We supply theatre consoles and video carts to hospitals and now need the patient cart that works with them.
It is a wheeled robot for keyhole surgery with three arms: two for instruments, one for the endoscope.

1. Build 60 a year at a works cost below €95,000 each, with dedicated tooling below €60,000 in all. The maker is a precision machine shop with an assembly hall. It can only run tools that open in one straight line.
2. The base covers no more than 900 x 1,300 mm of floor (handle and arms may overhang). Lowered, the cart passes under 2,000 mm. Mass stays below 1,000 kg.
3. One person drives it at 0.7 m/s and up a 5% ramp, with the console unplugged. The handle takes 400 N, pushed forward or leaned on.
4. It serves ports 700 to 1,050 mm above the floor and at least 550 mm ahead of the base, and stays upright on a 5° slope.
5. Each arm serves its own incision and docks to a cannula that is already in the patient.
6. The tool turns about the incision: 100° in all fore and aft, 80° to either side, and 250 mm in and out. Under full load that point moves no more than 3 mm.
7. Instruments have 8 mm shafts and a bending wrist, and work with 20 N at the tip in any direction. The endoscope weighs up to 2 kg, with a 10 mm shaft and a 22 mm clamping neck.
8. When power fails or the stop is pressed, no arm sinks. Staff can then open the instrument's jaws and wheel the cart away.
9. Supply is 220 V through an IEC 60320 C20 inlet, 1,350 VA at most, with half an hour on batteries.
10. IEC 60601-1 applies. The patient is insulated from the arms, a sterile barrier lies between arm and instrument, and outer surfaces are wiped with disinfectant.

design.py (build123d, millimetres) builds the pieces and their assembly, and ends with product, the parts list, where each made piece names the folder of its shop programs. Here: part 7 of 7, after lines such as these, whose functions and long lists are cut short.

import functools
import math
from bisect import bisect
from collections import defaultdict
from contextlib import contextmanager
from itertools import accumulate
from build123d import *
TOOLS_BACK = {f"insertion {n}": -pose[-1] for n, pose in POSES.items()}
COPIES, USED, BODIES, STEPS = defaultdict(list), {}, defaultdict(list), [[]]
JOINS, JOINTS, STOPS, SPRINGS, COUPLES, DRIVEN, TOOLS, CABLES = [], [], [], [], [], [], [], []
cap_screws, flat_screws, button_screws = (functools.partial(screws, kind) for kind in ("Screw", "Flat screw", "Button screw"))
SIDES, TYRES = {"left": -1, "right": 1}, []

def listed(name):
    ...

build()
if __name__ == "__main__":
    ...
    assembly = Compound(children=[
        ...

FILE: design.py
        *COPIES["Button screw M4x10"],  # Button screw M4x10
        *COPIES["Shroud right"],  # Shroud right
        *COPIES["Shroud front"],  # Shroud front
        *COPIES["Skirt"],  # Skirt
        *COPIES["Button screw M6x12"],  # Button screw M6x12
        *COPIES["Standoff M4x233.5"],  # Standoff M4x233.5
        *COPIES["Base shell"],  # Base shell
        *COPIES["Foot ring"],  # Foot ring
        *COPIES["Stem spacer"],  # Stem spacer
        *COPIES["Handle stem"],  # Handle stem
        *COPIES["Screw M8x60"],  # Screw M8x60
        *COPIES["Stop contacts"],  # Stop contacts
        *COPIES["Stop button"],  # Stop button
        *COPIES["Stem lid"],  # Stem lid
        *COPIES["Lead bush"],  # Lead bush
        *COPIES["Handle bar"],  # Handle bar
        *COPIES["Bar sleeve"],  # Bar sleeve
        *COPIES["Screw M6x40"],  # Screw M6x40
        *COPIES["Grip"],  # Grip
        *COPIES["Boom floor"],  # Boom floor
        *COPIES["Boom side"],  # Boom side
        *COPIES["Boom top"],  # Boom top
        *COPIES["Reach rail"],  # Reach rail
        *COPIES["Reach block"],  # Reach block
        *COPIES["Screw M6x25"],  # Screw M6x25
        *COPIES["Reach bracket"],  # Reach bracket
        *COPIES["Bearing 3202 sealed 15 x 35 x 16 outer"],  # Bearing 3202 sealed 15 x 35 x 16 outer
        *COPIES["Bearing 3202 sealed 15 x 35 x 16 inner"],  # Bearing 3202 sealed 15 x 35 x 16 inner
        *COPIES["Reach screw"],  # Reach screw
        *COPIES["Reach nut"],  # Reach nut
        *COPIES["Screw M8x12"],  # Screw M8x12
        *COPIES["Lock nut"],  # Lock nut
        *COPIES["Coupling"],  # Coupling
        *COPIES["Reach motor"],  # Reach motor
        *COPIES["Reach motor shaft"],  # Reach motor shaft
        *COPIES["Screw M3x12"],  # Screw M3x12
        *COPIES["Set screw M4x6"],  # Set screw M4x6
        *COPIES["Nut block"],  # Nut block
        *COPIES["Screw M6x20"],  # Screw M6x20
        *COPIES["Distribution block"],  # Distribution block
        *COPIES["Screw M3x25"],  # Screw M3x25
        *COPIES["Boom drive"],  # Boom drive
        *COPIES["Slew outer"],  # Slew outer
        *COPIES["Slew inner"],  # Slew inner
        *COPIES["Screw M6x35"],  # Screw M6x35
        *COPIES["Standoff M4x50"],  # Standoff M4x50
        *COPIES["Standoff M4x58"],  # Standoff M4x58
        *COPIES["Boom trough"],  # Boom trough
        *COPIES["Head plate"],  # Head plate
        *COPIES["Stop pin 8x24"],  # Stop pin 8x24
        *COPIES["Dowel 5x16"],  # Dowel 5x16
        *COPIES["Dowel 12x32"],  # Dowel 12x32
        *COPIES["Head core"],  # Head core
        *COPIES["Screw M8x35"],  # Screw M8x35
        *COPIES["Beam hub"],  # Beam hub
        *COPIES["Bearing 6907 sealed 35 x 55 x 10 outer"],  # Bearing 6907 sealed 35 x 55 x 10 outer
        *COPIES["Bearing 6907 sealed 35 x 55 x 10 inner"],  # Bearing 6907 sealed 35 x 55 x 10 inner
        *COPIES["Bearing 71907 sealed 35 x 55 x 10 outer"],  # Bearing 71907 sealed 35 x 55 x 10 outer
        *COPIES["Bearing 71907 sealed 35 x 55 x 10 inner"],  # Bearing 71907 sealed 35 x 55 x 10 inner
        *COPIES["Pivot lid"],  # Pivot lid
        *COPIES["Preload shim"],  # Preload shim
        *COPIES["Idle axle"],  # Idle axle
        *COPIES["Pivot brake"],  # Pivot brake
        *COPIES["Pivot brake hub"],  # Pivot brake hub
        *COPIES["Flat screw M4x20"],  # Flat screw M4x20
        *COPIES["Swing axle"],  # Swing axle
        *COPIES["Flat screw M4x12"],  # Flat screw M4x12
        *COPIES["Beam"],  # Beam
        *COPIES["Flat screw M8x25"],  # Flat screw M8x25
        *COPIES["Trolley"],  # Trolley
        *COPIES["Slide rail"],  # Slide rail
        *COPIES["Slide block"],  # Slide block
        *COPIES["Slide clamp"],  # Slide clamp
        *COPIES["Screw M4x14"],  # Screw M4x14
        *COPIES["Drop encoder"],  # Drop encoder
        *COPIES["Screw M3x20"],  # Screw M3x20
        *COPIES["Flat screw M4x16"],  # Flat screw M4x16
        *COPIES["Beam end"],  # Beam end
        *COPIES["Beam button"],  # Beam button
        *COPIES["Column head"],  # Column head
        *COPIES["Outer tube"],  # Outer tube
        *COPIES["Liner"],  # Liner
        *COPIES["Wiper"],  # Wiper
        *COPIES["Standoff M4x41"],  # Standoff M4x41
        *COPIES["Column collar"],  # Column collar
        *COPIES["Collar lip"],  # Collar lip
        *COPIES["Button screw M4x12"],  # Button screw M4x12
        *COPIES["Tube plug"],  # Tube plug
        *COPIES["Spline shaft"],  # Spline shaft
        *COPIES["Spline nut"],  # Spline nut
        *COPIES["Lock rod"],  # Lock rod
        *COPIES["Rod lock"],  # Rod lock
        *COPIES["Balancer"],  # Balancer
        *COPIES["Balancer rod"],  # Balancer rod
        *COPIES["Plug cap"],  # Plug cap
        *COPIES["Flat screw M3x12"],  # Flat screw M3x12
        *COPIES["Tie saddle"],  # Tie saddle
        *COPIES["Screw M3x8"],  # Screw M3x8
        *COPIES["Spline washer"],  # Spline washer
        *COPIES["Flat screw M6x18"],  # Flat screw M6x18
        *COPIES["Wire stop"],  # Wire stop
        *COPIES["Inner tube"],  # Inner tube
        *COPIES["Swivel housing"],  # Swivel housing
        *COPIES["Seam ring"],  # Seam ring
        *COPIES["Bearing 71906 sealed 30 x 47 x 9 outer"],  # Bearing 71906 sealed 30 x 47 x 9 outer
        *COPIES["Bearing 71906 sealed 30 x 47 x 9 inner"],  # Bearing 71906 sealed 30 x 47 x 9 inner
        *COPIES["Swivel encoder"],  # Swivel encoder
        *COPIES["Swivel encoder ring"],  # Swivel encoder ring
        *COPIES["Swivel shaft"],  # Swivel shaft
        *COPIES["Dowel 4x12"],  # Dowel 4x12
        *COPIES["Swivel brake"],  # Swivel brake
        *COPIES["Swivel brake hub"],  # Swivel brake hub
        *COPIES["Screw M4x40"],  # Screw M4x40
        *COPIES["Swivel spigot"],  # Swivel spigot
        *COPIES["Screw M3x30"],  # Screw M3x30
        *COPIES["Fork plate"],  # Fork plate
        *COPIES["Stop pin 6x20"],  # Stop pin 6x20
        *COPIES["Swivel sleeve"],  # Swivel sleeve
        *COPIES["Flat screw M4x8"],  # Flat screw M4x8
        *COPIES["Dowel 8x40"],  # Dowel 8x40
        *COPIES["Nut M5"],  # Nut M5
        *COPIES["Flat screw M4x30"],  # Flat screw M4x30
        *COPIES["Beam node"],  # Beam node
        *COPIES["Screw M3x16"],  # Screw M3x16
        *COPIES["Beam lid"],  # Beam lid
        *COPIES["Beam cap"],  # Beam cap
        *COPIES["Flat screw M3x6"],  # Flat screw M3x6
        *COPIES["Screw M5x50"],  # Screw M5x50
        *COPIES["Head neck"],  # Head neck
        *COPIES["Screw M5x25"],  # Screw M5x25
        *COPIES["Head face"],  # Head face
        *COPIES["Light ring"],  # Light ring
        *COPIES["Lamp board"],  # Lamp board
        *COPIES["Screw M3x14"],  # Screw M3x14
        *COPIES["Standoff M3x11"],  # Standoff M3x11
        *COPIES["Head top"],  # Head top
        *COPIES["Flat screw M3x8"],  # Flat screw M3x8
        *COPIES["Standoff M3x14"],  # Standoff M3x14
        *COPIES["Head belly"],  # Head belly
        *COPIES["Laser cap"],  # Laser cap
        *COPIES["Laser"],  # Laser
        *COPIES["Head gear"],  # Head gear
        *COPIES["Screw M6x60"],  # Screw M6x60
        *COPIES["Lash spring"],  # Lash spring
        *COPIES["Lash gear"],  # Lash gear
        *COPIES["Dowel 6x12"],  # Dowel 6x12
        *COPIES["Lash ring"],  # Lash ring
        *COPIES["Actuator bracket"],  # Actuator bracket
        *COPIES["Head actuator"],  # Head actuator
        *COPIES["Head actuator shaft"],  # Head actuator shaft
        *COPIES["Flat screw M6x20"],  # Flat screw M6x20
        *COPIES["Head pinion"],  # Head pinion
        *COPIES["Pinion washer"],  # Pinion washer
        *COPIES["Screw M6x12"],  # Screw M6x12
        *COPIES["Boom nose"],  # Boom nose
        *COPIES["Standoff M4x55"],  # Standoff M4x55
        *COPIES["Boom tail"],  # Boom tail
        *COPIES["Boom crown"],  # Boom crown
        *COPIES["Drum"],  # Drum
        *COPIES["Yaw post"],  # Yaw post
        *COPIES["Motor housing"],  # Motor housing
        *COPIES["Bearing 6802 outer"],  # Bearing 6802 outer
        *COPIES["Bearing 6802 inner"],  # Bearing 6802 inner
        *COPIES["Stator"],  # Stator
        *COPIES["Magnet ring"],  # Magnet ring
        *COPIES["Rotor shaft"],  # Rotor shaft
        *COPIES["Motor cup"],  # Motor cup
        *COPIES["Motor brake"],  # Motor brake
        *COPIES["Motor brake hub"],  # Motor brake hub
        *COPIES["Motor encoder"],  # Motor encoder
        *COPIES["Encoder disc"],  # Encoder disc
        *COPIES["Output disc"],  # Output disc
        *COPIES["Dowel 3x32"],  # Dowel 3x32
        *COPIES["Reducer"],  # Reducer
        *COPIES["Reducer output"],  # Reducer output
        *COPIES["Wave generator"],  # Wave generator
        *COPIES["Wire tube"],  # Wire tube
        *COPIES["Dowel 3x10"],  # Dowel 3x10
        *COPIES["Yaw flange"],  # Yaw flange
        *COPIES["Dowel 3x12"],  # Dowel 3x12
        *COPIES["Screw M3x55"],  # Screw M3x55
        *COPIES["Tilt actuator"],  # Tilt actuator
        *COPIES["Tilt output"],  # Tilt output
        *COPIES["Tilt axle"],  # Tilt axle
        *COPIES["Drum lid"],  # Drum lid
        *COPIES["Cheek"],  # Cheek
        *COPIES["Screw M5x20"],  # Screw M5x20
        *COPIES["Stop pin 8x18"],  # Stop pin 8x18
        *COPIES["Screw M5x40"],  # Screw M5x40
        *COPIES["Pitch housing"],  # Pitch housing
        *COPIES["Screw M3x50"],  # Screw M3x50
        *COPIES["Flat screw M3x10"],  # Flat screw M3x10
        *COPIES["Trunnion"],  # Trunnion
        *COPIES["Driver board"],  # Driver board
        *COPIES["Hatch"],  # Hatch
        *COPIES["Bent link"],  # Bent link
        *COPIES["Bearing 6805 sealed 25 x 37 x 7 outer"],  # Bearing 6805 sealed 25 x 37 x 7 outer
        *COPIES["Bearing 6805 sealed 25 x 37 x 7 inner"],  # Bearing 6805 sealed 25 x 37 x 7 inner
        *COPIES["Bearing 6902 sealed 15 x 28 x 7 outer"],  # Bearing 6902 sealed 15 x 28 x 7 outer
        *COPIES["Bearing 6902 sealed 15 x 28 x 7 inner"],  # Bearing 6902 sealed 15 x 28 x 7 inner
        *COPIES["Eccentric"],  # Eccentric
        *COPIES["Idler"],  # Idler
        *COPIES["Elbow pulley"],  # Elbow pulley
        *COPIES["Spar"],  # Spar
        *COPIES["Lug"],  # Lug
        *COPIES["Flat screw M5x16"],  # Flat screw M5x16
        *COPIES["Feed rail"],  # Feed rail
        *COPIES["Feed block"],  # Feed block
        *COPIES["Slider"],  # Slider
        *COPIES["Screw M3x10"],  # Screw M3x10
        *COPIES["Feed mount"],  # Feed mount
        *COPIES["Feed motor"],  # Feed motor
        *COPIES["Feed screw"],  # Feed screw
        *COPIES["Flat screw M2.5x12"],  # Flat screw M2.5x12
        *COPIES["Stop ring"],  # Stop ring
        *COPIES["Feed nut"],  # Feed nut
        *COPIES["Spar nose"],  # Spar nose
        *COPIES["Feed bush"],  # Feed bush
        *COPIES["Strip"],  # Strip
        *COPIES["Blue lamp"],  # Blue lamp
        *COPIES["Spar cap"],  # Spar cap
        *COPIES["Clutch button"],  # Clutch button
        *COPIES["Cannula clamp"],  # Cannula clamp
        *COPIES["Spar axle"],  # Spar axle
        *COPIES["Circlip"],  # Circlip
        *COPIES["Dowel 4x30"],  # Dowel 4x30
        *COPIES["Second belt"],  # Second belt
        *COPIES["Second belt anchor"],  # Second belt anchor
        *COPIES["Link lid"],  # Link lid
        *COPIES["Pivot cap"],  # Pivot cap
        *COPIES["Right bar"],  # Right bar
        *COPIES["Elbow bush"],  # Elbow bush
        *COPIES["Web"],  # Web
        *COPIES["Flat screw M5x20"],  # Flat screw M5x20
        *COPIES["Left bar"],  # Left bar
        *COPIES["Bearing 6808 sealed 40 x 52 x 7 outer"],  # Bearing 6808 sealed 40 x 52 x 7 outer
        *COPIES["Bearing 6808 sealed 40 x 52 x 7 inner"],  # Bearing 6808 sealed 40 x 52 x 7 inner
        *COPIES["Elbow spacer"],  # Elbow spacer
        *COPIES["Pulley axle"],  # Pulley axle
        *COPIES["Link cover"],  # Link cover
        *COPIES["First belt"],  # First belt
        *COPIES["First belt anchor"],  # First belt anchor
        *COPIES["Bar lid"],  # Bar lid
        *COPIES["Screw M5x18"],  # Screw M5x18
        *COPIES["Yaw cover"],  # Yaw cover
        *COPIES["Knuckle cover left"],  # Knuckle cover left
        *COPIES["Knuckle button"],  # Knuckle button
        *COPIES["Knuckle cover right"],  # Knuckle cover right
        *COPIES["Tool cannula head"],  # Tool cannula head
        *COPIES["Tool cannula"],  # Tool cannula
        *COPIES["Tool seal"],  # Tool seal
        *COPIES["Cannula jaw"],  # Cannula jaw
        *COPIES["Grooved pin 4x14"],  # Grooved pin 4x14
        *COPIES["Barrel nut"],  # Barrel nut
        *COPIES["Swing bolt"],  # Swing bolt
        *COPIES["Carriage"],  # Carriage
        *COPIES["Tool motor"],  # Tool motor
        *COPIES["Tool motor shaft"],  # Tool motor shaft
        *COPIES["Drive hub"],  # Drive hub
        *COPIES["Set screw M2.5x3"],  # Set screw M2.5x3
        *COPIES["Bearing 688 outer"],  # Bearing 688 outer
        *COPIES["Bearing 688 inner"],  # Bearing 688 inner
        *COPIES["Drive spring"],  # Drive spring
        *COPIES["Drive bar"],  # Drive bar
        *COPIES["Dowel 2x12"],  # Dowel 2x12
        *COPIES["Set screw M3x5"],  # Set screw M3x5
        *COPIES["Back plate"],  # Back plate
        *COPIES["Cable bush"],  # Cable bush
        *COPIES["Board spacer"],  # Board spacer
        *COPIES["Carriage board"],  # Carriage board
        *COPIES["Screw M2.5x10"],  # Screw M2.5x10
        *COPIES["Pods"],  # Pods
        *COPIES["Green lamp"],  # Green lamp
        *COPIES["Adapter"],  # Adapter
        *COPIES["Adapter disc"],  # Adapter disc
        *COPIES["Adapter floor"],  # Adapter floor
        *COPIES["Tool base"],  # Tool base
        *COPIES["Roll spool"],  # Roll spool
        *COPIES["Roll spool drum"],  # Roll spool drum
        *COPIES["Spool"],  # Spool
        *COPIES["Spool drum"],  # Spool drum
        *COPIES["Tool shaft"],  # Tool shaft
        *COPIES["Capstan"],  # Capstan
        *COPIES["Clevis"],  # Clevis
        *COPIES["Shaft seal"],  # Shaft seal
        *COPIES["Pulley block"],  # Pulley block
        *COPIES["Eyelet"],  # Eyelet
        *COPIES["Guide pulley"],  # Guide pulley
        *COPIES["Dowel 2x8"],  # Dowel 2x8
        *COPIES["Tool cover"],  # Tool cover
        *COPIES["Idler spacer"],  # Idler spacer
        *COPIES["Wrist idler"],  # Wrist idler
        *COPIES["Wrist pin 2.5x7.4"],  # Wrist pin 2.5x7.4
        *COPIES["Wrist link"],  # Wrist link
        *COPIES["Jaw"],  # Jaw
        *COPIES["Wrist pin 2.5x6.2"],  # Wrist pin 2.5x6.2
        *COPIES["Wrist washer"],  # Wrist washer
        *COPIES["Cable hook"],  # Cable hook
        *COPIES["Scope cannula head"],  # Scope cannula head
        *COPIES["Scope cannula"],  # Scope cannula
        *COPIES["Scope seal"],  # Scope seal
        *COPIES["Scope holder"],  # Scope holder
        *COPIES["Endoscope"],  # Endoscope
        *COPIES["Thumb screw"],  # Thumb screw
    ])

    product = {
        "name": "Three-arm laparoscopic surgical robot, patient cart",
        "yearly": 60,
        "pieces": {name: listed(name) for name in COPIES},
        "bodies": dict(BODIES),
        "joins": JOINS,
        "joints": JOINTS,
        "stops": STOPS,
        "springs": SPRINGS,
        "couples": COUPLES,
        "drives": DRIVEN,
        "tools": TOOLS,
        "rolls": {"along": [0, -1, 0], "wheels": TYRES},
        # 220 V, 1,350 VA: inlet with filter and fuses, two-pole switch, drive supply; the earth has a screw of its own on the deck, and one on the socket panel.
        # 36 V, 28 A from the drive supply and 50 A peak from the two batteries, through the 60 A change-over unit. The on/off switch works its output relay:
        #   off, no rail has power, and the batteries only charge.
        # Through the third contactor to the wheels' servo drive (25 A, 2 x 300 W). Through the other two and the fuse block to the lift's (25 A, 400 W),
        #   to the tool supply (10 A), and up the 12 mm trunk (30 A) to the fused blocks in boom and head.
        #   From these, 10 A each: the boom drive (reach 150 W, head 200 W, with their brakes and encoders), and one 6 mm branch for each arm's
        #   driver board (yaw and pitch 2 x 100 W, feed 40 W, their 36 V brakes and 5 V encoders, and the clutch button).
        # 24 V, 12 A from the tool supply, on cores of its own in trunk (15 A) and branches (5 A): the tilt actuators (40 W), and the driver board's 24 V input,
        #   which feeds the lamps of button, spar and carriage and, by a 3 A fuse, the 4 mm lead and the flat cable, the carriage board (4 x 15 W tool motors).
        # 24 V, 12 A from the logic supply: controller, stop board, grips and two fans; and by the trunk (10 A, then 5 A for each branch) to the lamp board
        #   (with 5 V for the laser) and the node in each beam (buttons, and brakes and encoders of swing, slide, drop and swivel). It feeds no motor that moves an axis.
        # Real-time Ethernet reaches the servo drives in base and boom. Each arm has a CAN pair of its own, 1 Mbit/s, from a port of the controller past its beam node,
        #   tilt actuator and driver board. It ends in 120 ohm on the carriage board; the endoscope's arm has none, so there the driver board's jumper is soldered shut.
        # The stop loop runs in two channels through the handle's button, the console's and the controller's watchdog. Each channel drops one force-guided
        #   relay and one contactor, until a reset finds both contactors open. That takes the 36 V and the tool supply's 24 V from every motor above the deck,
        #   and their brakes close. The logic supply stays on, from the batteries if need be, so the buttons still free the set-up joints.
        # The wheels hang on the handle's button alone: its first channel holds their contactor, and its second their drive's safe torque off, so the cart
        #   drives with the console unplugged. They turn only while both grips are held; the grips reach the controller through the stop board.
        # The lever at the base's rear frees the wheels without power.
        # Leads are threaded with their contacts crimped on, and the plugs' housings are clipped over these afterwards.
        "cables": CABLES,
        "order": STEPS[0],
        "show": [
            {"light": True, "move": {"yaw 1": 14, "pitch 1": -10, "insertion 1": -50, "roll 1": 120, "wrist 1": 50, "first jaw 1": 25, "second jaw 1": 25, "yaw 3": -14, "pitch 3": -18, "insertion 3": -60, "roll 3": -120, "wrist 3": -50, "first jaw 3": 25, "second jaw 3": 25, "insertion 2": -90, "yaw 2": 8, "pitch 2": 8}, "seconds": 1.2},
            {"move": {"yaw 1": -10, "pitch 1": 12, "roll 1": -160, "wrist 1": -40, "first jaw 1": -7, "second jaw 1": -7, "yaw 3": 8, "pitch 3": 0, "roll 3": 160, "wrist 3": 40, "first jaw 3": -7, "second jaw 3": -7, "pitch 2": -12}, "seconds": 1},
            {"move": {"wrist 1": 0, "wrist 3": 0, "pitch 1": 0, "pitch 2": 0}, "seconds": 0.3},
            {"move": TOOLS_BACK, "seconds": 0.8},
            {"move": {"lift": 150, "slide 1": 120, "slide 2": -60, "slide 3": 130, "swivel 1": -20, "swivel 3": 20, "drop 1": -50, "drop 2": 80, "drop 3": -40, "tilt 1": 15, "tilt 2": 12, "tilt 3": 12}, "seconds": 1.2},
            {"move": {"swing 1": 35, "swing 2": 6, "swing 3": -27, "swivel 2": -7, "yaw 1": 35, "yaw 3": -43, "reach": 150, "head": 20, "roll": -200}, "seconds": 1.5},
        ],
        "spec": {"grams": 870000, "volts": 220, "watts": 1350, "run_hours": 0.5, "loads": [{"on": "Handle bar-1", "newtons": 400, "way": way} for way in ([0, -1, 0], [0, 0, -1])]},
    }
